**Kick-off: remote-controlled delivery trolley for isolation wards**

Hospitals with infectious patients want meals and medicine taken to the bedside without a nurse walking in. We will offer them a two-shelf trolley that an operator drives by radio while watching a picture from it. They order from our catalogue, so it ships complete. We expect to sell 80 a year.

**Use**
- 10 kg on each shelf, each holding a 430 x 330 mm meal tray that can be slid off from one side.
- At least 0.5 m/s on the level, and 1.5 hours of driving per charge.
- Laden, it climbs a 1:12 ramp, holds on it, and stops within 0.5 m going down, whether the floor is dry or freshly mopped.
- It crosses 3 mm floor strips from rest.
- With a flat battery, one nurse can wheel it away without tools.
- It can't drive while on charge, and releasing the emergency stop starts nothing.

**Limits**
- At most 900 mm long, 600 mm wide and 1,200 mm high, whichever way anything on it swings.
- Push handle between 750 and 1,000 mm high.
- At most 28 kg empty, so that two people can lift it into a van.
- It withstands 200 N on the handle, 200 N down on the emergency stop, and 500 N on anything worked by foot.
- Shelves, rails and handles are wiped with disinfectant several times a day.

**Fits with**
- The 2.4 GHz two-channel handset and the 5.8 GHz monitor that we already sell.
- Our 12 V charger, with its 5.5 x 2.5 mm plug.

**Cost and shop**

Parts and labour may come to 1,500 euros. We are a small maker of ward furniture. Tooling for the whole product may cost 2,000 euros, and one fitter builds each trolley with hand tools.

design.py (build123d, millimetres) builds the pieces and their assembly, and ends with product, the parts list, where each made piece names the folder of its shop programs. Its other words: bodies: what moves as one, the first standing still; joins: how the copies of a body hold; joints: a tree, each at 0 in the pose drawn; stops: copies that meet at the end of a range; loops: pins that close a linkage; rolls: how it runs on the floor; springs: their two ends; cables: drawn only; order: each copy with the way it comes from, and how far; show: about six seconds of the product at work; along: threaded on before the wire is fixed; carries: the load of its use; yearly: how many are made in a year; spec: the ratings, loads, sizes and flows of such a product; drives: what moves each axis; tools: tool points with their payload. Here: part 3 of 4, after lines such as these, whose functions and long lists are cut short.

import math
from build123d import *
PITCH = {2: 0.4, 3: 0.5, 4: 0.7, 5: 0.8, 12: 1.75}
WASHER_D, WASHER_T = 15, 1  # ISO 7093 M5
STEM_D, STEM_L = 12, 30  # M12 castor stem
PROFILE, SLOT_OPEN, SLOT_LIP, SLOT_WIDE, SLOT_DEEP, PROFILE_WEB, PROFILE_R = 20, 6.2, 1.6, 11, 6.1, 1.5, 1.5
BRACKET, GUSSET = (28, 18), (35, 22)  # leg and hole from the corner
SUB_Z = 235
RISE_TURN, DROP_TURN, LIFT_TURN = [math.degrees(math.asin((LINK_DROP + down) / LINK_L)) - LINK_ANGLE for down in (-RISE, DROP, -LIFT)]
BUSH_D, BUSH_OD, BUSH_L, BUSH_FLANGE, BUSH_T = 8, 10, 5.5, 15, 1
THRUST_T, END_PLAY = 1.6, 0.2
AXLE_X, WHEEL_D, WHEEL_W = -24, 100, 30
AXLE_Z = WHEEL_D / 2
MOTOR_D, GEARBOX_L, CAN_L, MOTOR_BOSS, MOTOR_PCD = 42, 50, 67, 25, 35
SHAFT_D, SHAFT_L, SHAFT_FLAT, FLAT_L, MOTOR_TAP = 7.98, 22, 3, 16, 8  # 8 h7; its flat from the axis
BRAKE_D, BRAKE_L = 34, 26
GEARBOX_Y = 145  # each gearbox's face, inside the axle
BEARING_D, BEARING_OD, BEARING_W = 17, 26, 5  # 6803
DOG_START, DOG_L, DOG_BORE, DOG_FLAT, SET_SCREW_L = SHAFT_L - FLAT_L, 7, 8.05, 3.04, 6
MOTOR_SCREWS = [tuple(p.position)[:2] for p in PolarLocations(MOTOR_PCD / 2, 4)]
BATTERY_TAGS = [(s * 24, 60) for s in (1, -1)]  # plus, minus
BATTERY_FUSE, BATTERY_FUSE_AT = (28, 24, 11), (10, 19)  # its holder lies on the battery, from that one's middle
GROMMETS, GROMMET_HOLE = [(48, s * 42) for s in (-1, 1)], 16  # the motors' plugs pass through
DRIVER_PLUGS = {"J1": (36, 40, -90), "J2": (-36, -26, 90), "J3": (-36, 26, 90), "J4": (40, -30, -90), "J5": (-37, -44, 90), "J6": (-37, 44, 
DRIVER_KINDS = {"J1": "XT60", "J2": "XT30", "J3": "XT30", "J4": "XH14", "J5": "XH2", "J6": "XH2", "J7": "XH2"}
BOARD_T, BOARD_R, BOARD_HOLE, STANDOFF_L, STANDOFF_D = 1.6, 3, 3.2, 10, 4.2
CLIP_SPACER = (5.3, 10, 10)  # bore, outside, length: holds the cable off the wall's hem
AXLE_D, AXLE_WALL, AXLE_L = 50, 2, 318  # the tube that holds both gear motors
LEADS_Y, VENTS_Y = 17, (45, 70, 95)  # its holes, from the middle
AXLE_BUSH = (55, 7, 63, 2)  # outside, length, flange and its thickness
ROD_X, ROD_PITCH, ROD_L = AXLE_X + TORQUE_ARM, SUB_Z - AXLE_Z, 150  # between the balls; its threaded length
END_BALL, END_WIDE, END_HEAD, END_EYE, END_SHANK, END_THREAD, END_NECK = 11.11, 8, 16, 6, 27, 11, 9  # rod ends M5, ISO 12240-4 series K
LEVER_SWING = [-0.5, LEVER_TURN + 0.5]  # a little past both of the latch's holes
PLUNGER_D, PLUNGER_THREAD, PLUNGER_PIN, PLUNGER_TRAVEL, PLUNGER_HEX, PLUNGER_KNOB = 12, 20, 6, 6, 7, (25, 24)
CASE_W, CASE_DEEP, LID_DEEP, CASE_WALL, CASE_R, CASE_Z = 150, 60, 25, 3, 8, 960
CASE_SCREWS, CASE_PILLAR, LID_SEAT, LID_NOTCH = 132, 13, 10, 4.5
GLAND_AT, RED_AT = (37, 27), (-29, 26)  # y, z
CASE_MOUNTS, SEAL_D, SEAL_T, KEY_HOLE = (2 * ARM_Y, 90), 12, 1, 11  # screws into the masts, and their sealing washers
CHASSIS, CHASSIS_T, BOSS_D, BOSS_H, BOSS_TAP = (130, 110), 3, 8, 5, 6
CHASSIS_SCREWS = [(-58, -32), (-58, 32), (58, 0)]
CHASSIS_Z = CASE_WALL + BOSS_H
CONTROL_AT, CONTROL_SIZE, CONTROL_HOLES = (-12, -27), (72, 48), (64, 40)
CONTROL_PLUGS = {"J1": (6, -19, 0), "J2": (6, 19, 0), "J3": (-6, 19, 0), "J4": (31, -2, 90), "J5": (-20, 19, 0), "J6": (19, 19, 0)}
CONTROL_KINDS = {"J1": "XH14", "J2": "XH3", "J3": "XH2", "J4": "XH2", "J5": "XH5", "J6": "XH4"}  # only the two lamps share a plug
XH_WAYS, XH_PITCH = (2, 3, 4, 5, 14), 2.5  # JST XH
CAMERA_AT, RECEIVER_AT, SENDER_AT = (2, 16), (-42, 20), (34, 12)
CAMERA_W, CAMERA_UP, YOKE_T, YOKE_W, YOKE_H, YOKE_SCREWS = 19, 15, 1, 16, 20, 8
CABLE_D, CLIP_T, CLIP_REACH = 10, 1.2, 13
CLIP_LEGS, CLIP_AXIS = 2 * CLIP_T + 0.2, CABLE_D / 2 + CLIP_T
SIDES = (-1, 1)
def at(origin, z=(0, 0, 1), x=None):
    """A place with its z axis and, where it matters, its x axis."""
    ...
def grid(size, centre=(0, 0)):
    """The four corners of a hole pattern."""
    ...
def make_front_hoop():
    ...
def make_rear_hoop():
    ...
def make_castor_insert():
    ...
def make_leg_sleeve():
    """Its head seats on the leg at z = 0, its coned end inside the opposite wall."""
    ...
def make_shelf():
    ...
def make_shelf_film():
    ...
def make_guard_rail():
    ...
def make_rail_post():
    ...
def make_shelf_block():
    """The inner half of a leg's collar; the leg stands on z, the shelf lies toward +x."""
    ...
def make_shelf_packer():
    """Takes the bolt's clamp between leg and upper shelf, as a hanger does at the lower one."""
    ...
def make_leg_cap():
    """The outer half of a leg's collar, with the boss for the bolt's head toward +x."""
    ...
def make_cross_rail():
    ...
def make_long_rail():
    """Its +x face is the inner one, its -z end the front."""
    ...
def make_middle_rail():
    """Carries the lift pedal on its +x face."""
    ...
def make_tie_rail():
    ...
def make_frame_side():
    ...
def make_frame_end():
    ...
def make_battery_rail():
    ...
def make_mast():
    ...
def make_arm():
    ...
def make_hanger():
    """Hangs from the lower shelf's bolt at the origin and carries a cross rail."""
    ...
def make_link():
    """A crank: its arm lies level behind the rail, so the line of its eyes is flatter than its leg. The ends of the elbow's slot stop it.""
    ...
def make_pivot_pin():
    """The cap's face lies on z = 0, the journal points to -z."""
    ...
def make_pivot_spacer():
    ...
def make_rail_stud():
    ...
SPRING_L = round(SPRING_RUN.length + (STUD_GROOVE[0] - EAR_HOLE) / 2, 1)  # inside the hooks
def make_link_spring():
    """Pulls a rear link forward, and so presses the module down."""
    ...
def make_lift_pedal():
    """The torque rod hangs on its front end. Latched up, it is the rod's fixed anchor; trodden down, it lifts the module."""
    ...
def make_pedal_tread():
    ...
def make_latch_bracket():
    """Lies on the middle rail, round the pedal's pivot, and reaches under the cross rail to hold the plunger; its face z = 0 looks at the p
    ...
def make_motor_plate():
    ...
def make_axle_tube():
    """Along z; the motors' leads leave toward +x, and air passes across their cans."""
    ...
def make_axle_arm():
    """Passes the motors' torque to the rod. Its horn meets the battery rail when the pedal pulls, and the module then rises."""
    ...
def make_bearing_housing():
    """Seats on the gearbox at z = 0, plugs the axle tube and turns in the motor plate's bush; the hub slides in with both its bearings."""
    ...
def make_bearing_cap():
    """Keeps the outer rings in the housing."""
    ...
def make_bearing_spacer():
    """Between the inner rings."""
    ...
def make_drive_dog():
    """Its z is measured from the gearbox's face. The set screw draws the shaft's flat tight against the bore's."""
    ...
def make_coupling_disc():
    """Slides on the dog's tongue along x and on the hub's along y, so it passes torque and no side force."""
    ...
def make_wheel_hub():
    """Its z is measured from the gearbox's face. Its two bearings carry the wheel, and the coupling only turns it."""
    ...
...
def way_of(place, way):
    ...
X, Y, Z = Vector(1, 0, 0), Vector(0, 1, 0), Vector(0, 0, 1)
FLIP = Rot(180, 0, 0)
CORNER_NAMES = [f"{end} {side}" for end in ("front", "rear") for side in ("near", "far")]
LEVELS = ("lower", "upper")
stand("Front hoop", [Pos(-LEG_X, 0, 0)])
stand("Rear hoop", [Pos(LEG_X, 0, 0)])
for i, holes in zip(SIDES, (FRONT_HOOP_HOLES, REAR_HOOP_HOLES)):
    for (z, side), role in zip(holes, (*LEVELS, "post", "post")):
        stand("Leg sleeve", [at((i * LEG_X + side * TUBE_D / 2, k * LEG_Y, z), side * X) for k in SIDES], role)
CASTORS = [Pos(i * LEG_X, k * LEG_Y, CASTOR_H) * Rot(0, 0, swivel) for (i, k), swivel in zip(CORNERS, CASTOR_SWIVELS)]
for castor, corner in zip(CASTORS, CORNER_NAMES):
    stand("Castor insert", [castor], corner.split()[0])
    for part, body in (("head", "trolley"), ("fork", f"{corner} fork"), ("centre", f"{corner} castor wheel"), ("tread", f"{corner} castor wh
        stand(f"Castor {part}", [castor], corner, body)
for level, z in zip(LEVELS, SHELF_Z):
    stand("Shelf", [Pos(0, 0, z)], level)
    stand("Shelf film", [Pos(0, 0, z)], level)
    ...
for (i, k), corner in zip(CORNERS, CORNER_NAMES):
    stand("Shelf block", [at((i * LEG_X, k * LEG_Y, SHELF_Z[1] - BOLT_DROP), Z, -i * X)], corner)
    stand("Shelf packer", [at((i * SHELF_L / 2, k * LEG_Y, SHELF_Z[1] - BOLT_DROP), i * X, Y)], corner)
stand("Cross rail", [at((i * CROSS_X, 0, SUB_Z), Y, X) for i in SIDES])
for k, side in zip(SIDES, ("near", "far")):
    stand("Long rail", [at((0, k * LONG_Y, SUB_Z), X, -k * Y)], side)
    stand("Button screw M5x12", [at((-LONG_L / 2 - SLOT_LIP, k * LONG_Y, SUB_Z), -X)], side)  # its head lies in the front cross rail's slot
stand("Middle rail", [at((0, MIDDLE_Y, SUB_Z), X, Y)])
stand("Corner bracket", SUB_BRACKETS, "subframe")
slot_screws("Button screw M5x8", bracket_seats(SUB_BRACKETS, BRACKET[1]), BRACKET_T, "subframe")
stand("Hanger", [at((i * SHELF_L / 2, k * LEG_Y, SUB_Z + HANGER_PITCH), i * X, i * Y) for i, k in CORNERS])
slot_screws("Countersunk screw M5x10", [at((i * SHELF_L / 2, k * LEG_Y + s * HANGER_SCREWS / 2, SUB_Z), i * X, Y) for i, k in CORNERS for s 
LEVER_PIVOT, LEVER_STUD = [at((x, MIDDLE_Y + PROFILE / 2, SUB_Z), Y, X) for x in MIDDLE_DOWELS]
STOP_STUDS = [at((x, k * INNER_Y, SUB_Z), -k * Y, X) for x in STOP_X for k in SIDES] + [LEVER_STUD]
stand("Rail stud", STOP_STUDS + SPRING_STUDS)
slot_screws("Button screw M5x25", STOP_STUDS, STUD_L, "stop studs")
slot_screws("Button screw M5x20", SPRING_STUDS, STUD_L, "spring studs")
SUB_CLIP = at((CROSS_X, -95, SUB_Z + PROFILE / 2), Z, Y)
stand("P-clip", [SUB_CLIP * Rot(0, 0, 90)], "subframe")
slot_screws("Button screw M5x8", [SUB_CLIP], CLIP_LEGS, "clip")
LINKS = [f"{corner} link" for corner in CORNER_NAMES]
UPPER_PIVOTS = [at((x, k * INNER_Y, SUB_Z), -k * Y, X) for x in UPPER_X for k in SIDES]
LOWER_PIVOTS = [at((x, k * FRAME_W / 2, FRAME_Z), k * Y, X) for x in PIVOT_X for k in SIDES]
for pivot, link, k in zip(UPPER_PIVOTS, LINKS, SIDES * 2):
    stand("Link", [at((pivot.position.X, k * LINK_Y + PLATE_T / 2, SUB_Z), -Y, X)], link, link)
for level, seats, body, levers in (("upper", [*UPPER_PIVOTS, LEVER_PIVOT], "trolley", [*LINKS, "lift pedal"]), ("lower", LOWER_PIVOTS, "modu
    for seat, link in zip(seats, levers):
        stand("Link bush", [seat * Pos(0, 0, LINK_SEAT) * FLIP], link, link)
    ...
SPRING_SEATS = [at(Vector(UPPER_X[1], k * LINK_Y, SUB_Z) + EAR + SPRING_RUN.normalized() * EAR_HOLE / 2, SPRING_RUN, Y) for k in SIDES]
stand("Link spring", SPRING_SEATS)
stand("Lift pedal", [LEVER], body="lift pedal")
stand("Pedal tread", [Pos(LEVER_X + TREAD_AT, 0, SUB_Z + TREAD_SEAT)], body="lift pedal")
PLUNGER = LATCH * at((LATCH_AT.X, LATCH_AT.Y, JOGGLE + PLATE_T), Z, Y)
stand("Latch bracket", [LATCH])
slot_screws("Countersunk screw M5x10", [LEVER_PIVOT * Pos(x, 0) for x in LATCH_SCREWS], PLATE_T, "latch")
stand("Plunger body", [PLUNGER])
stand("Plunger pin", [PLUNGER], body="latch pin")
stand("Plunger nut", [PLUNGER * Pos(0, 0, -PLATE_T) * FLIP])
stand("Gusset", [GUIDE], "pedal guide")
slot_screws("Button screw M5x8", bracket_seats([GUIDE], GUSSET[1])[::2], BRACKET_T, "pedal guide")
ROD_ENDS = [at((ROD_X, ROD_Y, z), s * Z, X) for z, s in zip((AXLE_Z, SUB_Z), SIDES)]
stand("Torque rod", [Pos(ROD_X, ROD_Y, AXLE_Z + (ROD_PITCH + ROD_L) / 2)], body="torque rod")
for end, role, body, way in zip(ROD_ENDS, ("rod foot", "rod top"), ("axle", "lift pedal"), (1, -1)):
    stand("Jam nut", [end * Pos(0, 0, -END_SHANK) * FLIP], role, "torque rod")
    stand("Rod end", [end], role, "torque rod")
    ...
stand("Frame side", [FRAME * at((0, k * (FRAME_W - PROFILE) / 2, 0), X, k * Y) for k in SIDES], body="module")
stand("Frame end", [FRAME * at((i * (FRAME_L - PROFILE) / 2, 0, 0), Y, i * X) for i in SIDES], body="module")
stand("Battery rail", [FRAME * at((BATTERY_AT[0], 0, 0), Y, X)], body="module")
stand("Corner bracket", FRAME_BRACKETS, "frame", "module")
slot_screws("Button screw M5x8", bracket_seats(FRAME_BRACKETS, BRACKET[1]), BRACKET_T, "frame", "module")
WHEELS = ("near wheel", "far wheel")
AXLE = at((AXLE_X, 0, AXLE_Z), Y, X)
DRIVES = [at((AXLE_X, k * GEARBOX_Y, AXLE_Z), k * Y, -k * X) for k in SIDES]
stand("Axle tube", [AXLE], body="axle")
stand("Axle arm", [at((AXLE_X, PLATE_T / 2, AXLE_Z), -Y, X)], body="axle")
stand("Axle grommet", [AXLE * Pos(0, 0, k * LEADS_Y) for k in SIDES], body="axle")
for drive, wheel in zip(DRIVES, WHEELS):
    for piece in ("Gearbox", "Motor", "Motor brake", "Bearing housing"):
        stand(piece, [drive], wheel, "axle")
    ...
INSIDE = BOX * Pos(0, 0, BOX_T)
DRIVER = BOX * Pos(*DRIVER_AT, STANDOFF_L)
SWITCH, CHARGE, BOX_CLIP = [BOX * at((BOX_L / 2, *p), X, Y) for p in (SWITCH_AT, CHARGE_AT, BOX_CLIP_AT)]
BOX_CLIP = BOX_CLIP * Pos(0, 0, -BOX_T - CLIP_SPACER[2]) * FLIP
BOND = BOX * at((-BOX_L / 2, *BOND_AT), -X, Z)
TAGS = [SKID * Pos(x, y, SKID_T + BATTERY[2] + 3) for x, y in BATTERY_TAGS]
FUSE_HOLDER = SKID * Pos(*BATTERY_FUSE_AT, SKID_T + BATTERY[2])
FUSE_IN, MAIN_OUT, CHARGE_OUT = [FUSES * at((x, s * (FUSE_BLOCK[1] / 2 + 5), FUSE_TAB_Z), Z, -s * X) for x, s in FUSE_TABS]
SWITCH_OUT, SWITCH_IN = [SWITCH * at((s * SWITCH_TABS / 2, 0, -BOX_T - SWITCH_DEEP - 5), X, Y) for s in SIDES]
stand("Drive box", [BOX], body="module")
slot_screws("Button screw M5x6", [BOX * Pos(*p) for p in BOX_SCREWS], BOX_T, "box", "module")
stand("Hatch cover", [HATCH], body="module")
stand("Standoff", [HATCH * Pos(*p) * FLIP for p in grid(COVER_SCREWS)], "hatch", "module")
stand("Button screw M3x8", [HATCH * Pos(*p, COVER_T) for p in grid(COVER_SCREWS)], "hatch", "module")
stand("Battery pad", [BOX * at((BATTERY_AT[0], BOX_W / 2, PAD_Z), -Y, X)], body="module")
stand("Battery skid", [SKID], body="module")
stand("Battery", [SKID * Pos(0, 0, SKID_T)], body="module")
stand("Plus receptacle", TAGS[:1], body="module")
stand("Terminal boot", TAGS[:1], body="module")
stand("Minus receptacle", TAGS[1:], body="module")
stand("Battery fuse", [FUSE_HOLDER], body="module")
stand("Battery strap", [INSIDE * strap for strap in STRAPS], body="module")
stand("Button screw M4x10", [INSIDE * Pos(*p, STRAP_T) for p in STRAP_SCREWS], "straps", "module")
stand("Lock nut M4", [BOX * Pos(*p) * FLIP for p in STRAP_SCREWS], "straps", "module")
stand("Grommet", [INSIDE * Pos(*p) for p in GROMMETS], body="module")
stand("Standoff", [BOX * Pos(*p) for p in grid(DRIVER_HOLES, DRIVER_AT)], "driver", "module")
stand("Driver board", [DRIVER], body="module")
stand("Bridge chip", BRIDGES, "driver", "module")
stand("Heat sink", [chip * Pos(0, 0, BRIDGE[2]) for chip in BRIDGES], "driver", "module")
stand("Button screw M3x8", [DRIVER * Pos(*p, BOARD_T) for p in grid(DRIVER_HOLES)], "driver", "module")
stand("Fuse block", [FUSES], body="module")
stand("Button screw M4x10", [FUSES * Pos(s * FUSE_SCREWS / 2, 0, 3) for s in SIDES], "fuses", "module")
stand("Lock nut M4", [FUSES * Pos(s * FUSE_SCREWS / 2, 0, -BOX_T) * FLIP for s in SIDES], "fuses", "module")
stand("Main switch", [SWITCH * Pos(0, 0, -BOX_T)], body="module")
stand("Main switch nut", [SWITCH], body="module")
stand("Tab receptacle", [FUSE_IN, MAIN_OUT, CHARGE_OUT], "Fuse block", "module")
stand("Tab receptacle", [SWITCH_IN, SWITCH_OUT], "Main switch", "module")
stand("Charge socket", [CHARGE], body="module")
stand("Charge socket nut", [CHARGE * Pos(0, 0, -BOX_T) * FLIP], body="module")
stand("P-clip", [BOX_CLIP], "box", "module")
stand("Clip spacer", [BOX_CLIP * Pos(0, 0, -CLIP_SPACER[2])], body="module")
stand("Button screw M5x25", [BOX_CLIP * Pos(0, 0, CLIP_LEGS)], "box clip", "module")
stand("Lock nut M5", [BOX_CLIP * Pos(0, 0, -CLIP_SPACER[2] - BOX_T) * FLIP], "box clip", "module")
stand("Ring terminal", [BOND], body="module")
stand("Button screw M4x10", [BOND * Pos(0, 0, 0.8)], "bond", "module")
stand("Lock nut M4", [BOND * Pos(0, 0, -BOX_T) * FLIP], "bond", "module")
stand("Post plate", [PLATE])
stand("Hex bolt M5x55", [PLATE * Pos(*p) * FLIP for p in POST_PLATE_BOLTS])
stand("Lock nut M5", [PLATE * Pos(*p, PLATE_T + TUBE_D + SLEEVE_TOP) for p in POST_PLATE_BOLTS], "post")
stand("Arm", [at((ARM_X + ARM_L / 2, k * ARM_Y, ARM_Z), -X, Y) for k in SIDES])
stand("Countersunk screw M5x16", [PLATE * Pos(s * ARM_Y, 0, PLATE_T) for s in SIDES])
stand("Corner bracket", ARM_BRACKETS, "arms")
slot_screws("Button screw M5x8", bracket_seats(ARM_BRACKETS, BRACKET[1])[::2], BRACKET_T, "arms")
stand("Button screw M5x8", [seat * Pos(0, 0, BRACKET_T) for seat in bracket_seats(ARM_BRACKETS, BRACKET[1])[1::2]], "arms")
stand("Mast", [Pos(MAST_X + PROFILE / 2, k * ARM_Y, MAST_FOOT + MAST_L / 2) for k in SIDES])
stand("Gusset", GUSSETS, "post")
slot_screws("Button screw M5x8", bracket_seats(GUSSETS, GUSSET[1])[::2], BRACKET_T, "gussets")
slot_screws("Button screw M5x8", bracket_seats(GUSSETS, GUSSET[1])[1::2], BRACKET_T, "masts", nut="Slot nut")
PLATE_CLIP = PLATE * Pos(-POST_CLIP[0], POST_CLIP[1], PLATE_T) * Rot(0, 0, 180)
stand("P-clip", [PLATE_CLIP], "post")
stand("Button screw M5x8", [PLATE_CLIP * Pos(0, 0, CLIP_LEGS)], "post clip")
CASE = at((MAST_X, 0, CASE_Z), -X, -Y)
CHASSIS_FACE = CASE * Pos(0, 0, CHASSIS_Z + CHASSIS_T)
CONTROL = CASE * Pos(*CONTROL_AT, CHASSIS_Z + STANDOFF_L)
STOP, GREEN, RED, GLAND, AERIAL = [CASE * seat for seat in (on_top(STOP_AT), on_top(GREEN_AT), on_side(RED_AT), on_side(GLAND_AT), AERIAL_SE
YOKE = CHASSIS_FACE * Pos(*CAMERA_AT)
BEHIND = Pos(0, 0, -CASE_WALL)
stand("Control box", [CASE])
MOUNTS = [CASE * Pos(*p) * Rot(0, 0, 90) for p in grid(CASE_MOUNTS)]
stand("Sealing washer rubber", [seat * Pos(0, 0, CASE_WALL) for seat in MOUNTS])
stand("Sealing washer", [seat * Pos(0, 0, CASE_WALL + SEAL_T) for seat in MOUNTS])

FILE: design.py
slot_screws("Button screw M5x10", MOUNTS, CASE_WALL + 2 * SEAL_T, "case", nut="Slot nut")
stand("Mounting plate", [CASE * Pos(0, 0, CHASSIS_Z)])

stand("Button screw M3x8", [CHASSIS_FACE * Pos(*p) for p in CHASSIS_SCREWS], "chassis")
stand("Standoff", [CASE * Pos(*p, CHASSIS_Z) for p in grid(CONTROL_HOLES, CONTROL_AT)], "control")
stand("Control board", [CONTROL])
stand("Button screw M3x8", [CONTROL * Pos(*p, BOARD_T) for p in grid(CONTROL_HOLES)], "control")
stand("Camera yoke", [YOKE])
stand("Button screw M3x4", [CHASSIS_FACE * Pos(*p, YOKE_T) for p in YOKE_HOLES])
stand("Camera", [YOKE * Pos(0, 0, CAMERA_UP)])
stand("Cap screw M2x4", [YOKE * at((s * (CAMERA_W / 2 + YOKE_T), 0, CAMERA_UP), s * X) for s in SIDES])
stand("Receiver", [CHASSIS_FACE * Pos(*RECEIVER_AT)])
stand("Video transmitter", [CHASSIS_FACE * Pos(*SENDER_AT)])
stand("Aerial", [AERIAL])
stand("Aerial nut", [AERIAL * BEHIND * FLIP])
stand("Stop button body", [STOP])
stand("Stop button head", [STOP], body="stop head")
stand("Stop button nut", [STOP * BEHIND])
stand("Stop button contacts", [STOP])
for colour, seat in (("Green", GREEN), ("Red", RED)):
    stand(f"{colour} lamp body", [seat])
    stand(f"{colour} lamp lens", [seat])
    stand(f"{colour} lamp nut", [seat * BEHIND])
stand("Cable gland", [GLAND])
stand("Cable gland locknut", [GLAND * BEHIND * FLIP])
LID = CASE * Pos(0, 0, CASE_DEEP)
stand("Lid", [LID])
stand("Lid gasket", [LID])
stand("Pan screw M4x20", [LID * Pos(*p, LID_SEAT) for p in grid((CASE_SCREWS, CASE_SCREWS))])

# Keyed plugs on both boards
JACKS = {}  # (board, reference): the top of its plug
for role, board, plugs, kinds, body in (("driver", DRIVER, DRIVER_PLUGS, DRIVER_KINDS, "module"), ("control", CONTROL, CONTROL_PLUGS, CONTROL_KINDS, "trolley")):
    for reference, (x, y, turn) in plugs.items():
        seat = board * Pos(x, y, BOARD_T) * Rot(0, 0, turn)
        stand(f"{kinds[reference]} socket", [seat], role, body)
        stand(f"{kinds[reference]} plug", [seat], role, body)
        JACKS[role, reference] = seat * Pos(0, 0, PLUGS[kinds[reference]][3])


def placed(piece, shape):
    return [place * shape for place, _, _ in COPIES[piece]]


def named(piece, role=None):
    return [f"{piece}-{n}" for n, (_, its, _) in enumerate(COPIES[piece], 1) if role in (None, its)]


if __name__ == "__main__":
    assembly = Compound(children=[
        *placed("Front hoop", make_front_hoop()),  # Front hoop
        *placed("Rear hoop", make_rear_hoop()),  # Rear hoop
        *placed("Castor insert", make_castor_insert()),  # Castor insert
        *placed("Leg sleeve", make_leg_sleeve()),  # Leg sleeve
        *placed("Shelf", make_shelf()),  # Shelf
        *placed("Shelf film", make_shelf_film()),  # Shelf film
        *placed("Tie rail", make_tie_rail()),  # Tie rail
        *placed("Guard rail", make_guard_rail()),  # Guard rail
        *placed("Rail post", make_rail_post()),  # Rail post
        *placed("Shelf block", make_shelf_block()),  # Shelf block
        *placed("Shelf packer", make_shelf_packer()),  # Shelf packer
        *placed("Leg cap", make_leg_cap()),  # Leg cap
        *placed("Hanger", make_hanger()),  # Hanger
        *placed("Cross rail", make_cross_rail()),  # Cross rail
        *placed("Long rail", make_long_rail()),  # Long rail
        *placed("Middle rail", make_middle_rail()),  # Middle rail
        *placed("Rail stud", make_rail_stud()),  # Rail stud
        *placed("Link", make_link()),  # Link
        *placed("Link spring", make_link_spring()),  # Link spring
        *placed("Pivot pin", make_pivot_pin()),  # Pivot pin
        *placed("Pivot spacer", make_pivot_spacer()),  # Pivot spacer
        *placed("Lift pedal", make_lift_pedal()),  # Lift pedal
        *placed("Pedal tread", make_pedal_tread()),  # Pedal tread
        *placed("Latch bracket", make_latch_bracket()),  # Latch bracket
        *placed("Frame side", make_frame_side()),  # Frame side
        *placed("Frame end", make_frame_end()),  # Frame end
        *placed("Battery rail", make_battery_rail()),  # Battery rail
        *placed("Motor plate", make_motor_plate()),  # Motor plate
        *placed("Axle tube", make_axle_tube()),  # Axle tube
        *placed("Axle arm", make_axle_arm()),  # Axle arm
        *placed("Bearing housing", make_bearing_housing()),  # Bearing housing
        *placed("Bearing cap", make_bearing_cap()),  # Bearing cap
        *placed("Bearing spacer", make_bearing_spacer()),  # Bearing spacer
        *placed("Drive dog", make_drive_dog()),  # Drive dog
        *placed("Coupling disc", make_coupling_disc()),  # Coupling disc
        *placed("Wheel hub", make_wheel_hub()),  # Wheel hub
        *placed("Hub disc", make_hub_disc()),  # Hub disc
        *placed("Drive box", make_drive_box()),  # Drive box
        *placed("Hatch cover", make_hatch_cover()),  # Hatch cover
        *placed("Battery strap", make_battery_strap()),  # Battery strap
        *placed("Battery skid", make_battery_skid()),  # Battery skid
        *placed("Battery pad", make_battery_pad()),  # Battery pad
        *placed("Driver board", make_driver_board()),  # Driver board
        *placed("Post plate", make_post_plate()),  # Post plate
        *placed("Arm", make_arm()),  # Arm
        *placed("Mast", make_mast()),  # Mast
        *placed("Mounting plate", make_mounting_plate()),  # Mounting plate
        *placed("Camera yoke", make_camera_yoke()),  # Camera yoke
        *placed("Control board", make_control_board()),  # Control board
        *placed("Castor head", make_castor_head()),  # Castor head
        *placed("Castor fork", make_castor_fork()),  # Castor fork
        *placed("Castor centre", make_castor_centre()),  # Castor centre
        *placed("Castor tread", make_castor_tread()),  # Castor tread
        *placed("Wheel centre", make_wheel_centre()),  # Wheel centre
        *placed("Wheel tread", make_wheel_tread()),  # Wheel tread
        *placed("Gearbox", make_gearbox()),  # Gearbox
        *placed("Motor", make_motor()),  # Motor
        *placed("Motor brake", make_motor_brake()),  # Motor brake
        *placed("Motor shaft", make_motor_shaft()),  # Motor shaft
        *placed("Bearing inner ring", ring(BEARING_D, 19.9, BEARING_W)),  # Bearing inner ring
        *placed("Bearing outer ring", ring(20, BEARING_OD, BEARING_W)),  # Bearing outer ring
        *placed("Circlip", make_circlip()),  # Circlip
        *placed("Link bush", flanged_bush(BUSH_D, BUSH_OD, BUSH_L, BUSH_FLANGE, BUSH_T)),  # Link bush
        *placed("Axle bush", flanged_bush(AXLE_D, *AXLE_BUSH)),  # Axle bush
        *placed("Torque rod", stud(5, ROD_L)),  # Torque rod
        *placed("Rod end", make_rod_end()),  # Rod end
        *placed("Rod end ball", make_rod_end_ball()),  # Rod end ball
        *placed("Jam nut", hexagon(8, 0, 4.7, 5)),  # Jam nut
        *placed("Plunger body", make_plunger_body()),  # Plunger body
        *placed("Plunger pin", make_plunger_pin()),  # Plunger pin
        *placed("Plunger nut", hexagon(18, 0, 6, PLUNGER_D)),  # Plunger nut
        *placed("Thrust washer", ring(8.4, 16, THRUST_T)),  # Thrust washer
        *placed("Corner bracket", corner_bracket(*BRACKET)),  # Corner bracket
        *placed("Gusset", corner_bracket(*GUSSET)),  # Gusset
        *placed("Battery", make_battery()),  # Battery
        *placed("Plus receptacle", make_receptacle()),  # Plus receptacle
        *placed("Minus receptacle", make_receptacle()),  # Minus receptacle
        *placed("Terminal boot", make_terminal_boot()),  # Terminal boot
        *placed("Battery fuse", make_battery_fuse()),  # Battery fuse
        *placed("Tab receptacle", make_receptacle()),  # Tab receptacle
        *placed("Fuse block", make_fuse_block()),  # Fuse block
        *placed("Main switch", make_main_switch()),  # Main switch
        *placed("Main switch nut", hexagon(14, 0, 2.5, 12)),  # Main switch nut
        *placed("Charge socket", make_charge_socket()),  # Charge socket
        *placed("Charge socket nut", hexagon(14, 0, 4.3, 12)),  # Charge socket nut
        *placed("Bridge chip", make_bridge_chip()),  # Bridge chip
        *placed("Heat sink", make_heat_sink()),  # Heat sink
        *placed("Grommet", make_grommet()),  # Grommet
        *placed("Axle grommet", make_axle_grommet()),  # Axle grommet
        *placed("P-clip", make_p_clip()),  # P-clip
        *placed("Clip spacer", ring(*CLIP_SPACER)),  # Clip spacer
        *placed("Ring terminal", make_ring_terminal()),  # Ring terminal
        *placed("Control box", make_case()),  # Control box
        *placed("Lid", make_lid()),  # Lid
        *placed("Lid gasket", make_lid_gasket()),  # Lid gasket
        *placed("Sealing washer", ring(5.3, SEAL_D, SEAL_T)),  # Sealing washer
        *placed("Sealing washer rubber", make_seal_rubber()),  # Sealing washer rubber
        *placed("Stop button body", make_stop_body()),  # Stop button body
        *placed("Stop button head", make_stop_head()),  # Stop button head
        *placed("Stop button nut", make_device_nut()),  # Stop button nut
        *placed("Stop button contacts", make_stop_contacts()),  # Stop button contacts
        *placed("Green lamp body", lamp_body(GREEN_BEZEL)),  # Green lamp body
        *placed("Green lamp lens", lamp_lens(GREEN_BEZEL)),  # Green lamp lens
        *placed("Green lamp nut", make_device_nut()),  # Green lamp nut
        *placed("Red lamp body", lamp_body(RED_BEZEL)),  # Red lamp body
        *placed("Red lamp lens", lamp_lens(RED_BEZEL)),  # Red lamp lens
        *placed("Red lamp nut", make_device_nut()),  # Red lamp nut
        *placed("Cable gland", make_gland()),  # Cable gland
        *placed("Cable gland locknut", hexagon(26, 0, 6, 20)),  # Cable gland locknut
        *placed("Camera", make_camera()),  # Camera
        *placed("Receiver", radio_unit(RECEIVER)),  # Receiver
        *placed("Video transmitter", radio_unit(SENDER)),  # Video transmitter
        *placed("Aerial", make_aerial()),  # Aerial
        *placed("Aerial nut", hexagon(8, 0, 2, 6.35)),  # Aerial nut
        *placed("XT60 socket", board_socket("XT60")),  # XT60 socket
        *placed("XT60 plug", cable_plug("XT60")),  # XT60 plug
        *placed("XT30 socket", board_socket("XT30")),  # XT30 socket
        *placed("XT30 plug", cable_plug("XT30")),  # XT30 plug
        *placed("XH14 socket", board_socket("XH14")),  # XH14 socket
        *placed("XH14 plug", cable_plug("XH14")),  # XH14 plug
        *placed("XH5 socket", board_socket("XH5")),  # XH5 socket
        *placed("XH5 plug", cable_plug("XH5")),  # XH5 plug
        *placed("XH4 socket", board_socket("XH4")),  # XH4 socket
        *placed("XH4 plug", cable_plug("XH4")),  # XH4 plug
        *placed("XH3 socket", board_socket("XH3")),  # XH3 socket
        *placed("XH3 plug", cable_plug("XH3")),  # XH3 plug
        *placed("XH2 socket", board_socket("XH2")),  # XH2 socket
        *placed("XH2 plug", cable_plug("XH2")),  # XH2 plug
        *placed("Standoff", ring(3, STANDOFF_D, STANDOFF_L)),  # Standoff
        *placed("Hammer nut", make_hammer_nut()),  # Hammer nut
        *placed("Slot nut", make_slot_nut()),  # Slot nut
        *placed("Washer", ring(5.3, 10, WASHER_T)),  # Washer
        *placed("Large washer", ring(5.3, WASHER_D, WASHER_T)),  # Large washer
        *placed("Lock nut M4", lock_nut(4)),  # Lock nut M4
        *placed("Lock nut M5", lock_nut(5)),  # Lock nut M5
        *placed("Cap screw M2x4", screw("ISO4762", 2, 4)),  # Cap screw M2x4
        *placed("Pan screw M4x20", screw("ISO7045", 4, 20)),  # Pan screw M4x20
        *placed("Button screw M3x4", screw("ISO7380", 3, 4)),  # Button screw M3x4
        *placed("Button screw M3x8", screw("ISO7380", 3, 8)),  # Button screw M3x8
        *placed("Button screw M4x10", screw("ISO7380", 4, 10)),  # Button screw M4x10
        *placed("Cap screw M4x50", screw("ISO4762", 4, 50)),  # Cap screw M4x50
        *placed("Button screw M5x6", screw("ISO7380", 5, 6)),  # Button screw M5x6
        *placed("Button screw M5x8", screw("ISO7380", 5, 8)),  # Button screw M5x8
        *placed("Button screw M5x10", screw("ISO7380", 5, 10)),  # Button screw M5x10
        *placed("Button screw M5x12", screw("ISO7380", 5, 12)),  # Button screw M5x12
        *placed("Button screw M5x16", screw("ISO7380", 5, 16)),  # Button screw M5x16
        *placed("Button screw M5x20", screw("ISO7380", 5, 20)),  # Button screw M5x20
        *placed("Button screw M5x25", screw("ISO7380", 5, 25)),  # Button screw M5x25
        *placed("Button screw M5x50", screw("ISO7380", 5, 50)),  # Button screw M5x50
        *placed("Countersunk screw M5x10", screw("ISO10642", 5, 10)),  # Countersunk screw M5x10
        *placed("Countersunk screw M5x16", screw("ISO10642", 5, 16)),  # Countersunk screw M5x16
        *placed("Countersunk screw M5x30", screw("ISO10642", 5, 30)),  # Countersunk screw M5x30
        *placed("Cap screw M5x25", screw("ISO4762", 5, 25)),  # Cap screw M5x25
        *placed("Set screw M4x6", stud(4, SET_SCREW_L, key=2)),  # Set screw M4x6
        *placed("Hex bolt M5x55", hex_bolt(5, 55)),  # Hex bolt M5x55
    ])


# ================= The product =================

def made(name, material, finish, **more):
    return {name: {"folder": name.lower().replace(" ", "_"), "material": material, "finish": finish, **more}}


def bought(name, what, material, finish, grams, *threads, **more):
    return {name: {"bought": what, "material": material, "finish": finish, "grams": grams, **({"threads": list(threads)} if threads else {}), **more}}


def thread(male, d, start, end, pitch=None, x=0, y=0):
    return {"male": male, "d": d, "pitch": pitch or PITCH[d], "from": [x, y, start], "to": [x, y, end]}


STAINLESS, PLATE_ALLOY, PROFILE_ALLOY, BAR_ALLOY = "stainless steel 304", "aluminium 5052-H32", "aluminium 6063-T6", "aluminium 6061-T6"
GEAR_MOTOR = "planetary gear motor 42 mm, 12 V, 51:1, 110 rpm, 2.7 N m at 5.5 A, with spring-applied brake 0.06 N m, 3 W"
DRIVE_WHEEL = "wheel 100 x 30, elastic rubber on a nylon centre, bore 20, four holes on 40"
# The stop button, the lamps, the gland and the aerial each come with a panel gasket, which isn't drawn
STOP_BUTTON = "emergency stop switch for a 22 mm hole, 40 mm mushroom on a tall yellow collar, twist release, 1 NC 10 A, IP65"
CLEAR_LID = "clear polycarbonate lid 150 x 150 x 25 with silicone gasket, IP65"
GLAND_NAME, SWITCH_NAME = "black nylon cable gland M20 x 1.5 with long thread and locknut, for a 10 mm cable", "toggle switch M12, on-off, SPST, 30 A 12 V DC"
ROD_END, PLUNGER_NAME = "rod end ISO 12240-4 series K, female M5, bore 5, lined", "index plunger M12x1.5, pin 6, travel 6, no rest position"
CHARGE_NAME, AERIAL_NAME = "DC barrel socket with break contact, panel 5.5 x 2.5, M12, 24 V 5 A", "5.8 GHz folding stub aerial with sealed SMA bulkhead"
SEAL_NAME = "bonded sealing washer M5 x 12, stainless steel with EPDM"
BLACK = "black plastic"

PIECES = {
    **made("Front hoop", STAINLESS, "stainless steel"), **made("Rear hoop", STAINLESS, "stainless steel"),
    **made("Castor insert", "free-cutting steel 11SMnPb30", "black zinc steel"), **made("Leg sleeve", "stainless steel 303", "stainless steel"),
    **made("Shelf", STAINLESS, "stainless steel"),
    **made("Shelf film", "PET", "#3f86b0 plastic", flexible=True),
    **made("Guard rail", STAINLESS, "stainless steel"), **made("Rail post", STAINLESS, "stainless steel"),
    **made("Shelf block", "PA12", "white plastic"), **made("Leg cap", "PA12", "white plastic"),
    **made("Hanger", PLATE_ALLOY, "aluminium"), **made("Motor plate", PLATE_ALLOY, "aluminium"), **made("Post plate", PLATE_ALLOY, "aluminium"),
    **made("Mounting plate", PLATE_ALLOY, "aluminium"), **made("Camera yoke", PLATE_ALLOY, "aluminium"),
    **made("Shelf packer", PLATE_ALLOY, "aluminium"), **made("Bearing cap", PLATE_ALLOY, "aluminium"),
    **{k: v for name in ("Tie rail", "Cross rail", "Long rail", "Middle rail", "Frame side", "Frame end", "Battery rail", "Arm", "Mast", "Axle tube") for k, v in made(name, PROFILE_ALLOY, "aluminium").items()},
    **{k: v for name in ("Link", "Lift pedal", "Pedal tread", "Latch bracket", "Axle arm") for k, v in made(name, PLATE_ALLOY, "aluminium").items()},
    **made("Rail stud", "stainless steel 303", "stainless steel"), **made("Link spring", "stainless spring steel 301", "stainless steel"),
    **made("Pivot pin", "stainless steel 303", "stainless steel"), **made("Pivot spacer", BAR_ALLOY, "aluminium"),
    **made("Bearing housing", BAR_ALLOY, "aluminium"), **made("Bearing spacer", BAR_ALLOY, "aluminium"), **made("Hub disc", BAR_ALLOY, "aluminium"),
    **made("Wheel hub", "free-cutting steel 11SMnPb30", "zinc steel"), **made("Drive dog", "free-cutting steel 11SMnPb30", "zinc steel"), **made("Coupling disc", "phosphor bronze", "bronze"),
    **made("Drive box", STAINLESS, "stainless steel"), **made("Hatch cover", STAINLESS, "stainless steel"), **made("Battery strap", "PA12", "white plastic"),
    **made("Battery pad", "foam", "black foam"), **made("Battery skid", "ABS", BLACK),
    **made("Driver board", "FR4", "green"), **made("Control board", "FR4", "green"),
    **bought("Wheel centre", DRIVE_WHEEL, "pa6", BLACK, 110), **bought("Wheel tread", DRIVE_WHEEL, "rubber", "#3b69a6 rubber", 95),
    **bought("Gearbox", GEAR_MOTOR, "steel and zinc", "steel", 350, *[thread(False, 4, 0, -MOTOR_TAP, x=x, y=y) for x, y in MOTOR_SCREWS]),
    **bought("Motor", GEAR_MOTOR, "zinc steel", "grey zinc steel", 340), **bought("Motor brake", GEAR_MOTOR, "zinc steel", "black zinc steel", 150), **bought("Motor shaft", GEAR_MOTOR, "steel C45", "steel", 12),
    "Bearing inner ring": {"bought": "BEARING 6803"}, "Bearing outer ring": {"bought": "BEARING 6803"},
    **bought("Circlip", "shaft circlip DIN 471 17 x 1, groove 16.2 x 1.1", "spring steel", "blackened spring steel", 0.8, flexible=True),
    **bought("Link bush", "flanged plain bush 8 x 10 x 5.5, flange 15, plastic", "filled pa6 with solid lubricant", "dark grey plastic", 0.4),
    **bought("Axle bush", "flanged plain bush 50 x 55 x 7, flange 63, plastic", "filled pa6 with solid lubricant", "dark grey plastic", 6.4),
    "Thrust washer": {"bought": "NYLON M8"},
    "Torque rod": {"bought": f"ROD M5x{ROD_L}", "finish": "stainless steel"}, "Jam nut": {"bought": "ISO4032 M5"}, "Washer": {"bought": "ISO7089 M5"}, "Plunger nut": {"bought": "ISO4035 M12x1.5"},
    **bought("Rod end", ROD_END, "zinc steel", "zinc steel", 12.2, thread(False, 5, -END_SHANK, END_THREAD - END_SHANK)), **bought("Rod end ball", ROD_END, "bearing steel", "chrome", 3.8),
    **bought("Plunger body", PLUNGER_NAME, "zinc steel", "zinc steel", 16, thread(True, PLUNGER_D, -1, -PLUNGER_THREAD, 1.5)), **bought("Plunger pin", PLUNGER_NAME, "steel pin, blackened, with a pa6 knob", BLACK, 16),
    **bought("Corner bracket", "corner bracket 28 x 28 for profile 20, die-cast", "aluminium A380", "aluminium", 11),
    **bought("Gusset", "corner bracket 35 x 35 for profile 20, die-cast", "aluminium A380", "grey aluminium", 15),
    **bought("Battery", "sealed lead-acid battery 12 V 9 Ah, 151 x 65 x 94", "ABS", BLACK, 2700),
    **bought("Plus receptacle", "insulated crimp receptacle 6.3, red", "brass", "red plastic", 1.5),
    **bought("Minus receptacle", "insulated crimp receptacle 6.3, black", "brass", BLACK, 1.5),
    **bought("Terminal boot", "terminal boot for a 6.3 battery tab, red", "silicone", "red rubber", 1.5),
    **bought("Battery fuse", "in-line mini blade fuse holder, insulated, with cap, 2.5 mm2 leads and a 25 A fuse", "TPE", BLACK, 9),
    **bought("Tab receptacle", "fully insulated crimp receptacle 6.3, blue", "brass", "blue plastic", 1.5),
    **bought("Fuse block", "blade fuse block, 2-way, common input, with 20 A and 3 A fuses", "pa6", BLACK, 35),
    **bought("Main switch", SWITCH_NAME, "thermoset plastic", "nickel plated", 24, thread(True, 12, 0.5, 12, 1)),
    **bought("Main switch nut", SWITCH_NAME, "brass", "nickel plated", 1.5, thread(False, 12, 0, 2.5, 1)),
    **bought("Charge socket", CHARGE_NAME, "pa6", BLACK, 2.4, thread(True, 12, -14, 0, 1)),
    **bought("Charge socket nut", CHARGE_NAME, "brass", "nickel", 2, thread(False, 12, 0, 4.3, 1)),
    **bought("Bridge chip", "H-bridge chip DRV8245H-Q1 with current limit, HTSSOP-28", "thermoset plastic", BLACK, 0.12),
    **bought("Heat sink", "stick-on heat sink 9 x 9 x 12 with thermal tape", PROFILE_ALLOY, "black anodised aluminium", 1.4),
    **bought("Grommet", "nylon snap-in grommet for a 16 mm hole, bore 14", "pa6", BLACK, 0.7),
    **bought("Axle grommet", "soft EPDM cable grommet, bore 12, for a 16 mm hole in a 2 mm wall", "rubber", "black rubber", 1),
    **bought("P-clip", "nylon P-clip 10 mm, 10 wide, M5, black", "pa6", BLACK, 0.9),
    **bought("Clip spacer", "aluminium round spacer M5 x 10, plain, outside 10", BAR_ALLOY, "aluminium", 1.5),
    **bought("Ring terminal", "insulated crimp ring lug M4, 2.5 mm2", "copper, tinned", "#8a3a22 plastic", 0.6),
    **bought("Control box", "ABS enclosure 150 x 150 x 60, light grey, IP65, drilled", "ABS", "#c4c5c3 plastic", 215, *[thread(False, 4, CASE_DEEP, CASE_DEEP - 14, x=x, y=y) for x, y in grid((CASE_SCREWS, CASE_SCREWS))],
             *[thread(False, 3, CHASSIS_Z, CHASSIS_Z - BOSS_TAP, x=x, y=y) for x, y in CHASSIS_SCREWS]),
    **bought("Sealing washer", SEAL_NAME, STAINLESS, "stainless steel", 0.7), **bought("Sealing washer rubber", SEAL_NAME, "rubber EPDM", "black rubber", 0.1),
    **bought("Lid", CLEAR_LID, "PC", "clear", 135), **bought("Lid gasket", CLEAR_LID, "silicone", "white rubber", 2),
    **bought("Stop button body", STOP_BUTTON, "pa6", "#e8b531 plastic", 14, thread(True, 22, -STOP_THREAD, -0.5, 1.5)),
    **bought("Stop button head", STOP_BUTTON, "pa6", "#c9271f plastic", 14),
    **bought("Stop button nut", STOP_BUTTON, "pa6", "grey plastic", 4, thread(False, 22, -5, 0, 1.5)),
    **bought("Stop button contacts", STOP_BUTTON, "pa6", "dark grey plastic", 17),
    **bought("Cable gland", GLAND_NAME, "pa6", BLACK, 13, thread(True, 20, 0, -GLAND_THREAD, 1.5)),

    **bought("Cable gland locknut", GLAND_NAME, "pa6", BLACK, 2, thread(False, 20, 0, 6, 1.5)),
    **bought("Camera", "FPV camera 19 x 19, 12 V 1 W", "ABS", BLACK, 9, *[{"male": False, "d": 2, "pitch": PITCH[2], "from": [s * CAMERA_W / 2, 0, 0], "to": [s * (CAMERA_W / 2 - 4.5), 0, 0]} for s in SIDES]),
    **bought("Receiver", "radio control receiver 2.4 GHz, 6 channels, 5 V 0.2 W, with failsafe", "ABS", "dark grey plastic", 15),
    **bought("Video transmitter", "video transmitter 5.8 GHz 200 mW, 12 V 2 W", "aluminium", "#d98a2b paint", 10),
    **bought("Aerial", AERIAL_NAME, "TPE", BLACK, 9, thread(True, 6.35, -9, 0, 0.7)),
    **bought("Aerial nut", AERIAL_NAME, "brass", "brass", 0.4, thread(False, 6.35, 0, 2, 0.7)),
    "Standoff": {"bought": "STANDOFF M3x10"},  # the hardened kind, which clinches in stainless sheet
    **bought("Hammer nut", "hammer nut for profile 20, slot 6, M5, steel", "mild steel", "zinc steel", 1, thread(False, 5, 1.3, -3.1)),
    **bought("Slot nut", "slide-in nut with sprung ball for profile 20, slot 6, M5, steel", "mild steel", "zinc steel", 3, thread(False, 5, 1.2, -3.6)),
    **bought("Large washer", "large washer ISO 7093 M5, 15 x 1, A2", STAINLESS, "stainless steel", 1.2),
    "Hex bolt M5x55": {"bought": "ISO4017 M5x55", "finish": "stainless steel"},
    "Lock nut M4": {"bought": "ISO10511 M4"}, "Lock nut M5": {"bought": "ISO7040 M5"},
}
CASTOR_NAME = "swivel castor 75 x 24, stem M12 x 30, 70 kg"
PIECES |= bought("Castor head", CASTOR_NAME, "zinc steel", "zinc steel", 90, thread(True, STEM_D, 0, STEM_L)) | bought("Castor fork", CASTOR_NAME, "zinc steel", "zinc steel", 150)
PIECES |= bought("Castor centre", CASTOR_NAME, "PP", "#7d8080 plastic", 45) | bought("Castor tread", CASTOR_NAME, "rubber", "#2c4c66 rubber", 55)
for colour, lens, body in (("Green", "#2fc98b", "light grey plastic"), ("Red", "#8f1018", "#3a1416 plastic")):
    what = f"signal lamp 22 mm, LED, 12 V DC, {colour.lower()}, screw terminals, IP65"
    PIECES |= bought(f"{colour} lamp body", what, "pa6", body, 14, thread(True, 22, 0, -27, 1.5)) | bought(f"{colour} lamp lens", what, "pc", f"{lens} plastic", 4)
    PIECES |= bought(f"{colour} lamp nut", what, "pa6", BLACK, 2, thread(False, 22, -5, 0, 1.5))
for kind, what, finish, grams in (("XT60", "XT60 connector pair, 30 A", "yellow plastic", 3.5), ("XT30", "XT30 connector pair, 15 A", "yellow plastic", 1),
                                  *[(f"XH{n}", f"JST XH connector pair, {n}-way, 3 A", "white plastic", 0.1 * n) for n in XH_WAYS]):
    PIECES |= bought(f"{kind} socket", what, "pa6", finish, grams) | bought(f"{kind} plug", what, "pa6", finish, grams)
for name in COPIES:
    for head, standard in (("Pan", "ISO7045"), ("Button", "ISO7380"), ("Countersunk", "ISO10642"), ("Cap", "ISO4762"), ("Set", "ISO4026")):
        if name.startswith(f"{head} screw"):
            PIECES[name] = {"bought": f"{standard} {name.split()[-1]}", "finish": "blackened steel" if name == "Cap screw M5x25" else "stainless steel"}

BODIES = {"trolley": []}
for name, copies in COPIES.items():
    for n, (_, _, body) in enumerate(copies, 1):
        BODIES.setdefault(body, []).append(f"{name}-{n}")


# ---- Joins
# The film is self-adhesive
# The posts are TIG welded to their rail before it is polished; so are the arm to the axle tube and the tread to the lift pedal, on both sides.
JOINS = [["Axle arm-1", "Axle tube-1", "weld"], ["Pedal tread-1", "Lift pedal-1", "weld"]]
for level, shelf, film, rail in zip(LEVELS, named("Shelf"), named("Shelf film"), named("Guard rail")):
    JOINS += [[film, shelf, "glue"], *[[post, rail, "weld"] for post in named("Rail post", level)]]
JOINS += [[insert, f"{end.title()} hoop-1", "press"] for end in ("front", "rear") for insert in named("Castor insert", end)]  # knurled, on a collar
# The bushes are sold oversize for H7 and drawn at their fitted size
JOINS += [[bush, named("Link", link)[0], "press"] for link in LINKS for bush in named("Link bush", link)] + [[*named("Link bush", "lift pedal"), "Lift pedal-1", "press"]]
JOINS += [[*pair, "press"] for pair in zip(named("Axle bush"), named("Motor plate"))]
JOINS += [[named("Wheel hub", wheel)[0], *named("Bearing inner ring", f"{wheel} {seat}"), "press"] for wheel in WHEELS for seat in ("outboard", "inboard")]
JOINS += [[standoff, carrier, "press"] for role, carrier in (("driver", "Drive box-1"), ("hatch", "Drive box-1"), ("control", "Mounting plate-1")) for standoff in named("Standoff", role)]  # self-clinched
JOINS += [["Battery pad-1", "Hatch cover-1", "glue"], ["Battery skid-1", "Drive box-1", "glue"], ["Receiver-1", "Mounting plate-1", "glue"], ["Video transmitter-1", "Mounting plate-1", "glue"]]  # double-sided tape
JOINS += [["Battery fuse-1", "Battery-1", "glue"]]  # a self-adhesive hook-and-loop pad
JOINS += [[f"{pole} receptacle-1", "Battery-1", "press"] for pole in ("Plus", "Minus")]  # sprung, pushed on and pulled off by hand
JOINS += [[receptacle, f"{unit}-1", "press"] for unit in ("Fuse block", "Main switch") for receptacle in named("Tab receptacle", unit)]
JOINS += [["Terminal boot-1", "Plus receptacle-1", "clamp"]]  # its soft sides are drawn closer than the receptacle
JOINS += [[grommet, wall, "snap"] for kind, wall in (("Grommet", "Drive box-1"), ("Axle grommet", "Axle tube-1")) for grommet in named(kind)]
JOINS += [join for chip, sink in zip(named("Bridge chip"), named("Heat sink")) for join in ([chip, "Driver board-1", "solder"], [sink, chip, "glue"])]
JOINS += [[socket, f"{role.title()} board-1", "solder"] for kind in PLUGS for role in ("driver", "control") for socket in named(f"{kind} socket", role)]

LOCKED = [pair for role, (piece, nut) in SLOT_SCREWS.items() if role not in ("case", "clip") for pair in zip(named(piece, role), named(nut, role))]
LOCKED += [(bolt, named(into, wheel)[0]) for piece, into in (("Cap screw M5x25", "Wheel hub"), ("Cap screw M4x50", "Gearbox"), ("Button screw M4x10", "Bearing housing"), ("Set screw M4x6", "Drive dog")) for wheel in WHEELS for bolt in named(piece, wheel)]
LOCKED += [pair for level in LEVELS for pair in zip(named("Button screw M5x50", level), 2 * named("Tie rail", level))]  # 4 N m, through metal only
LOCKED += zip(named("Button screw M5x12"), named("Long rail"))
LOCKED += [*zip(named("Castor head"), named("Castor insert")), *zip(named("Countersunk screw M5x16"), named("Arm")[::-1])]
JOINS += [[*pair, "glue"] for pair in LOCKED]


# ---- Joints
def xyz(vector):
    return [round(v, 4) for v in vector]


def hinge(name, on, moves, place, axis, **more):
    return {"name": name, "type": "hinge", "on": on, "moves": moves, "at": xyz(place.position), "axis": xyz(axis), **more}


# The module and the two springs put 143 N on the drive wheels (141 to 147 over the travel). Through the links each newton of thrust would add 1.34 N to that, and each newton of
# braking take as much off; the axle's torque, which the rod hands to the trolley, takes 1.11 N of it back. Laden, the wheels then brake with 43, 58 and 88 N at frictions of 0.3,
# 0.4 and 0.6 (a 1:12 ramp pulls with 36 N, and a controlled stop on it asks 57). Empty, the front castors stay down up to 89 N of thrust on a slope (61 N with the rear castors
# swung forward; a start on that ramp asks 33 N), and up to 240 N against a sill, where the tyres slip at 98 N. Driven against something as high as the upper shelf, they lift at
# 25 N empty and 100 N laden, until the module hangs on its stops.
# To wheel the trolley by hand: pull the latch's knob and tread the pedal down (100 N). The module rises 15 and the latch drops in; no power is needed.
SWING, LATCHED = [RISE_TURN, DROP_TURN], {"lift pedal": 0}
JOINTS = [hinge(link, "trolley", link, pivot, Y, range=SWING, holds_by="load", after=LATCHED) for link, pivot in zip(LINKS, UPPER_PIVOTS)]
JOINTS += [hinge("module pivot", LINKS[0], "module", LOWER_PIVOTS[0], -Y, range=SWING, holds_by="load", after=LATCHED)]
JOINTS += [hinge("axle swing", "module", "axle", AXLE, Y)]
JOINTS += [hinge(wheel, "axle", wheel, drive, -Y) for wheel, drive in zip(WHEELS, DRIVES)]
JOINTS += [{"name": "lift latch", "type": "slide", "on": "trolley", "moves": "latch pin", "at": xyz(PLUNGER.position), "axis": xyz(-Y), "range": [0, PLUNGER_TRAVEL], "holds_by": ["Plunger pin-1", "Plunger body-1"]}]
JOINTS += [hinge("lift pedal", "trolley", "lift pedal", LEVER_PIVOT, Y, range=LEVER_SWING, holds_by=["Plunger pin-1", "Lift pedal-1"], after={"lift latch": PLUNGER_TRAVEL})]
JOINTS += [hinge("rod top", "lift pedal", "torque rod", ROD_ENDS[1], Y)]
for corner, castor in zip(CORNER_NAMES, CASTORS):
    JOINTS += [hinge(f"{corner} swivel", "trolley", f"{corner} fork", castor, Z), hinge(f"{corner} castor wheel", f"{corner} fork", f"{corner} castor wheel", castor * CASTOR_AXIS, way_of(castor, -Y))]
JOINTS += [{"name": "stop button", "type": "slide", "on": "trolley", "moves": "stop head", "at": xyz(STOP.position), "axis": xyz(-Z), "range": [0, STOP_TRAVEL], "holds_by": ["Stop button head-1", "Stop button body-1"]}]
LOOPS = [{"between": [link, "module"], "at": xyz(pivot.position), "axis": xyz(Y)} for link, pivot in zip(LINKS[1:], LOWER_PIVOTS[1:])]
LOOPS += [{"between": ["torque rod", "axle"], "at": xyz(ROD_ENDS[0].position), "axis": xyz(Y)}]
STOPS = [{"joint": link, "at": angle, "between": [f"Link-{n}", f"Rail stud-{n}"]} for n, link in enumerate(LINKS, 1) for angle in SWING]
STOPS += [{"joint": "lift pedal", "at": angle, "between": ["Lift pedal-1", f"Rail stud-{len(STOP_STUDS)}"]} for angle in LEVER_SWING]
SPRINGS = [{"copy": spring, "from": [link, xyz(seat.position)], "to": ["trolley", xyz(point(seat, 0, 0, SPRING_L))]} for spring, link, seat in zip(named("Link spring"), LINKS[2:], SPRING_SEATS)]
TREADS = list(zip(WHEELS, named("Wheel tread"))) + list(zip([f"{corner} castor wheel" for corner in CORNER_NAMES], named("Castor tread")))


# ---- Cables
def cable(d, finish, *runs, radius=None):
    """A cable through runs of (body, corner, corner, ...), each corner rounded to the radius or as far as its neighbours allow."""
    corners = [(body, Vector(p)) for body, *points in runs for p in points]
    legs = [b - a for (_, a), (_, b) in zip(corners, corners[1:])]
    turns = [0, *[math.tan(math.radians(a.get_angle(b)) / 2) for a, b in zip(legs, legs[1:])], 0]
    through = [[corners[0][0], corners[0][1], legs[0]]]
    for n, (body, corner) in enumerate(corners[1:-1], 1):
        reach = turns[n] * min(radius or 5 * d, *[legs[k].length / (turns[k] + turns[k + 1] + 1e-9) for k in (n - 1, n)])
        through += [[body, corner - legs[n - 1].normalized() * reach, legs[n - 1]], [body, corner + legs[n].normalized() * reach, legs[n]]]
    through.append([*corners[-1], legs[-1]])
    kept = [p for p, after in zip(through, through[1:]) if (after[1] - p[1]).length > d / 2] + through[-1:]
    return {"d": d, "finish": finish, "through": [[body, xyz(p), xyz(way.normalized())] for body, p, way in kept]}


def pin(board, reference, along=0, rise=16):
    """Down into a plug: a corner above it, then its top."""
    return [point(JACKS[board, reference], along, 0, z) for z in (rise, 0)]


def in_box(*corners):
    return [point(INSIDE, *p) for p in corners]


def in_case(*corners):
    return [point(CASE, *p) for p in corners]


def clipped(clip, *along):
    return [point(clip, -CLIP_REACH, y, CLIP_AXIS) for y in along]


def tab(place, x, y, z, dx=0, dy=0, dz=0):
    """Away from a terminal: its tip, then a corner."""
    return [point(place, x, y, z), point(place, x + dx, y + dy, z + dz)]


def crimp(receptacle, reach):
    """Out of a receptacle's barrel."""
    return tab(receptacle, 0, -15, 0, dy=-reach)


# Rails: 12 V from the 9 Ah battery through the 25 A fuse at its plus terminal, the 20 A fuse and the main switch to the driver board's J1 (12 A at the rated torque, 15 A at the most).
#   Every live tab carries an insulated receptacle. The battery's leads are long enough to be pushed on outside the hatch.
#   The charge socket's tags get shrink sleeve, which isn't drawn
#   12 V motor rail behind two 30 A relays in series, precharged through 10 ohms and clamped at 15 V: a bridge for each motor, near motor on J2 and far motor on J3
#     (5.5 A rated, 2.5 mm2 leads). Each bridge limits its current to 6.8 A by itself, shuts off when hot or shorted, and reports the current to the controller.
#   12 V auxiliary rail, 2 A fuse and series diode on the driver board, J4, through the grey 14-core cable to the control board's J1 (1.1 A): lamps on J3 and J4, video transmitter and camera on J6.
#     With the battery's leads swapped the diode blocks, so the relays stay open, the brakes stay on and nothing is fed.
#   5 V from the control board's regulator (0.1 A): the receiver on J5 with its two channels, and the controller, whose lines reach the bridges, relays and brakes through the grey cable.
#   12 V stop line (0.7 A) through the stop button's closed contact, on the control board's J2: it feeds both relay coils and both brakes, near on the driver board's J5 and far on J6.
#     Pressed, cut or without power, it opens both relays, turns the bridges off and lets the brakes close. Each coil also needs the controller, so releasing the button starts nothing.
#   Charging: the socket's pin, 3 A fuse, battery, ahead of the main switch; its sleeve and its break contact go to the driver board's J7. Both relay coils and both brakes return
#     through that contact (0.7 A), so with a plug in the socket the motors are cut off and the brakes stay on. The yellow lead bonds the drive box to the battery's minus.
# On the control board the stop button has a 3-way plug, the video a 4-way and the receiver a 5-way: neither the stop button's closed contact nor the 5 V receiver goes into a 12 V outlet.
# The controller mixes the channels, ramps at 0.5 m/s2, and sets the brakes at rest, on a lost signal and after 3 s at the current limit. Before each start it waits for centred
# sticks and tries each relay for a welded contact by the motor rail's voltage; if that rail stays dead or drops out, as on charge, it starts over. Its program isn't part of this design
POWER_D, MOTOR_LEAD_D, THIN_D, SIGNAL_D, CORES_D = 3.5, 3, 2, 1.5, 4
RED_WIRE, BLACK_WIRE, YELLOW_WIRE, GREY_WIRE = "red plastic", "black plastic", "#c9a53a plastic", "#a9a8ae plastic"
FUSE_LEAD = FUSE_HOLDER * Pos(BATTERY_TAGS[0][0] - BATTERY_FUSE_AT[0], 0, BATTERY_FUSE[2] / 2)
CABLES = [
    cable(POWER_D, RED_WIRE, ("module", *crimp(TAGS[0], 4), *tab(FUSE_LEAD, 0, BATTERY_FUSE[1] / 2, 0, dy=4)[::-1])),
    cable(POWER_D, RED_WIRE, ("module", *tab(FUSE_LEAD, 0, -BATTERY_FUSE[1] / 2, 0, dy=-13), *in_box((20, 76, 116), (44, 108, 84), (38, 56, 56)), *crimp(FUSE_IN, 14)[::-1])),
    cable(POWER_D, RED_WIRE, ("module", *crimp(MAIN_OUT, 12), *in_box((52, 152, 48)), *crimp(SWITCH_IN, 24)[::-1])),
    cable(POWER_D, RED_WIRE, ("module", *crimp(SWITCH_OUT, 13), *in_box((110, 36.4, 54)), *pin("driver", "J1", 3.6, 19.4))),
    cable(POWER_D, BLACK_WIRE, ("module", *crimp(TAGS[1], 16), *in_box((-46, 74, 110), (-14, 52, 110), (70, 56, 110)), *pin("driver", "J1", -3.6, 34))),
    cable(THIN_D, RED_WIRE, ("module", *crimp(CHARGE_OUT, 10), *in_box((32, 150, 62), (100, 136, 66)), *tab(CHARGE, 0, 0, -CHARGE_DEEP, dz=-26)[::-1])),
    *[cable(THIN_D, finish, ("module", *tab(CHARGE, 0, s * CHARGE_TAGS, -CHARGE_DEEP, dz=-16), *in_box((126, 118, 72 + 2 * s), (92 + 1.25 * s, 70, 72 + 2 * s)), *pin("driver", "J7", s * 1.25, 51 + 2 * s)))
      for s, finish in zip(SIDES, (BLACK_WIRE, YELLOW_WIRE))],
    cable(MOTOR_LEAD_D, YELLOW_WIRE, ("module", *tab(TAGS[1], -1.5, -15, 0, dy=-12), *in_box((-94, 96, 102), (-94, -20, 60), (-14, -90, 50), (-26, -126, 76), (-72, -126, 93), (-104, -130, 86), (-138, -142, 100), (-174, -150, 100), (-174, -140, 66), (-172, -100, 44), (-170, -52, 0), (-170, 0, 70), (-166.2, 30, 56)), point(BOND, 17, 0, 2.2)), radius=16),
    cable(CABLE_D, GREY_WIRE, ("trolley", point(GLAND, 0, 0, -GLAND_THREAD), point(GLAND, 0, 0, GLAND_H), point(GLAND, 0, 0, 76), (371, -152, 873), (319, -154, 773), *clipped(PLATE_CLIP, -32, -6, 6),
                               (280, -167, 450), (268, -163, SUB_Z + PROFILE / 2 + CLIP_AXIS), *clipped(SUB_CLIP * Rot(0, 0, 90), 6, -6, -168), (205, 112, 264)),
          ("module", (150, 84, 264), *clipped(BOX_CLIP, -90, -6, 12)), radius=60),
    cable(CORES_D, BLACK_WIRE, ("module", *clipped(BOX_CLIP, 12, 22), *pin("driver", "J4", rise=10))),
    cable(CORES_D, BLACK_WIRE, ("trolley", *tab(GLAND, 0, 0, -GLAND_THREAD, dz=-13), *in_case((52, 8, 56)), *pin("control", "J1", rise=28))),
    cable(THIN_D, "#d9822b plastic", ("trolley", *tab(CHASSIS_FACE * Pos(*RECEIVER_AT), 0, -14, RECEIVER[2], dz=22), *pin("control", "J5"))),
    cable(THIN_D, YELLOW_WIRE, ("trolley", *tab(YOKE, 0, CAMERA_W / 2, CAMERA_UP - 3, dy=11), *tab(CHASSIS_FACE * Pos(*SENDER_AT), -6, SENDER[1] / 2, 4, dy=11)[::-1])),
    cable(THIN_D, BLACK_WIRE, ("trolley", *tab(CHASSIS_FACE * Pos(*SENDER_AT), 6, -SENDER[1] / 2, 4, dy=-56), *in_case((20, -58, 50)), *tab(AERIAL, 0, 0, -9, dz=-12)[::-1])),
]
# The motors' and brakes' leads leave the axle tube rearward, and hang in a loop that follows its swing
for k, (x, y), motor, brake in zip(SIDES, GROMMETS, ("J2", "J3"), ("J5", "J6")):
    out, face = Pos(AXLE_X, k * LEADS_Y, AXLE_Z), GEARBOX_Y - GEARBOX_L - CAN_L - LEADS_Y
    for s, finish in zip(SIDES, (YELLOW_WIRE, BLACK_WIRE)):
        side, z = y + s * k * 1.6, -0.8 - s * 1.6
        CABLES.append(cable(MOTOR_LEAD_D, finish, ("axle", *[point(out, *p) for p in ((19, k * face, z), (19, -k, z), (28, -k, z), (39, -k, z))]),
                            ("module", *in_box((46 - s, k * 42, -64 - s * 1.6), (x + 18 - s * 1.6, k * 62 + s * k * 1.6, -44 - s * 1.6), (x + 2, side, -24), (x + 2, side, 42)), *pin("driver", motor, s * k * 2.5))))
    for s, finish in zip(SIDES, (RED_WIRE, BLACK_WIRE)):
        side, aside = y + s * k * 1.25, s * k * 1.25
        CABLES.append(cable(SIGNAL_D, finish, ("axle", *[point(out, reach, aside, 3.6) for reach in (BRAKE_D / 2 - 0.4, 29, 36 - s * 1.25)]),
                            ("module", *in_box((38 - s * 1.25, k * 44, -52), (x - 3, side + k * 14, -34), (x - 3, side, -16), (x - 3, side, 56)), *pin("driver", brake, -s * 1.25, 35))))
for s, finish in zip(SIDES, (RED_WIRE, BLACK_WIRE)):
    CABLES += [
        cable(SIGNAL_D, RED_WIRE, ("trolley", *tab(STOP, 0, s * 14, 2 - STOP_DEEP, dz=-22), *in_case((30, -14 - 2 * s, 50 - 2 * s)), *pin("control", "J2", s * XH_PITCH, 20 - 2 * s))),
        cable(SIGNAL_D, finish, ("trolley", *tab(GREEN, s * 6, 0, 5 - LAMP_DEEP, dz=-28), *pin("control", "J3", s * 1.25, 13))),
        cable(SIGNAL_D, finish, ("trolley", *tab(RED, s * 6, 0, 5 - LAMP_DEEP, dz=-9.5), *in_case((28.5, RED_AT[0] + s * 6, 44)), *pin("control", "J4", s * 1.25, 13.5))),
        cable(SIGNAL_D, finish, ("trolley", *tab(CHASSIS_FACE * Pos(*SENDER_AT), s * 1.25 - 6, -9, SENDER[2], dz=20), *pin("control", "J6", 2.5 + s * 1.25, 9.5))),
        cable(SIGNAL_D, finish, ("trolley", *tab(YOKE, s * 1.25 - 4, -CAMERA_W / 2, CAMERA_UP - 2, dy=-5.5), *in_case((s * 1.25 - 2, 1, 40)), *pin("control", "J6", s * 1.25 - 2.5, 9.5))),
    ]


# ---- Order of assembly
def put(copies, way, travel=40, **more):
    return [{"put": copies, "from": xyz(Vector(way)), "travel": travel, **more}]


def fit(piece, role=None, way=(0, 0, 1), travel=30, together=()):
    """Each copy comes in along a way of its own place; the other parts of a bought unit come with it."""
    return [step for n, (place, its, _) in enumerate(COPIES[piece], 1) if role in (None, its) for step in put([f"{name}-{n}" for name in (piece, *together)], way_of(place, way), travel)]


def steer(copy, place, *moves):
    """It comes in by several straight moves, given from its place outward in the frame of that place."""
    return [{"put": [copy], "path": [xyz(point(place, *move) - place.position) for move in moves]}]


def corner_screws(role):
    """The screws of brackets inside a level frame come down into it first."""
    return [{"put": step["put"], "path": [xyz(Vector(step["from"]) * 25), xyz(Z * 30)]} for step in fit("Button screw M5x8", role)]
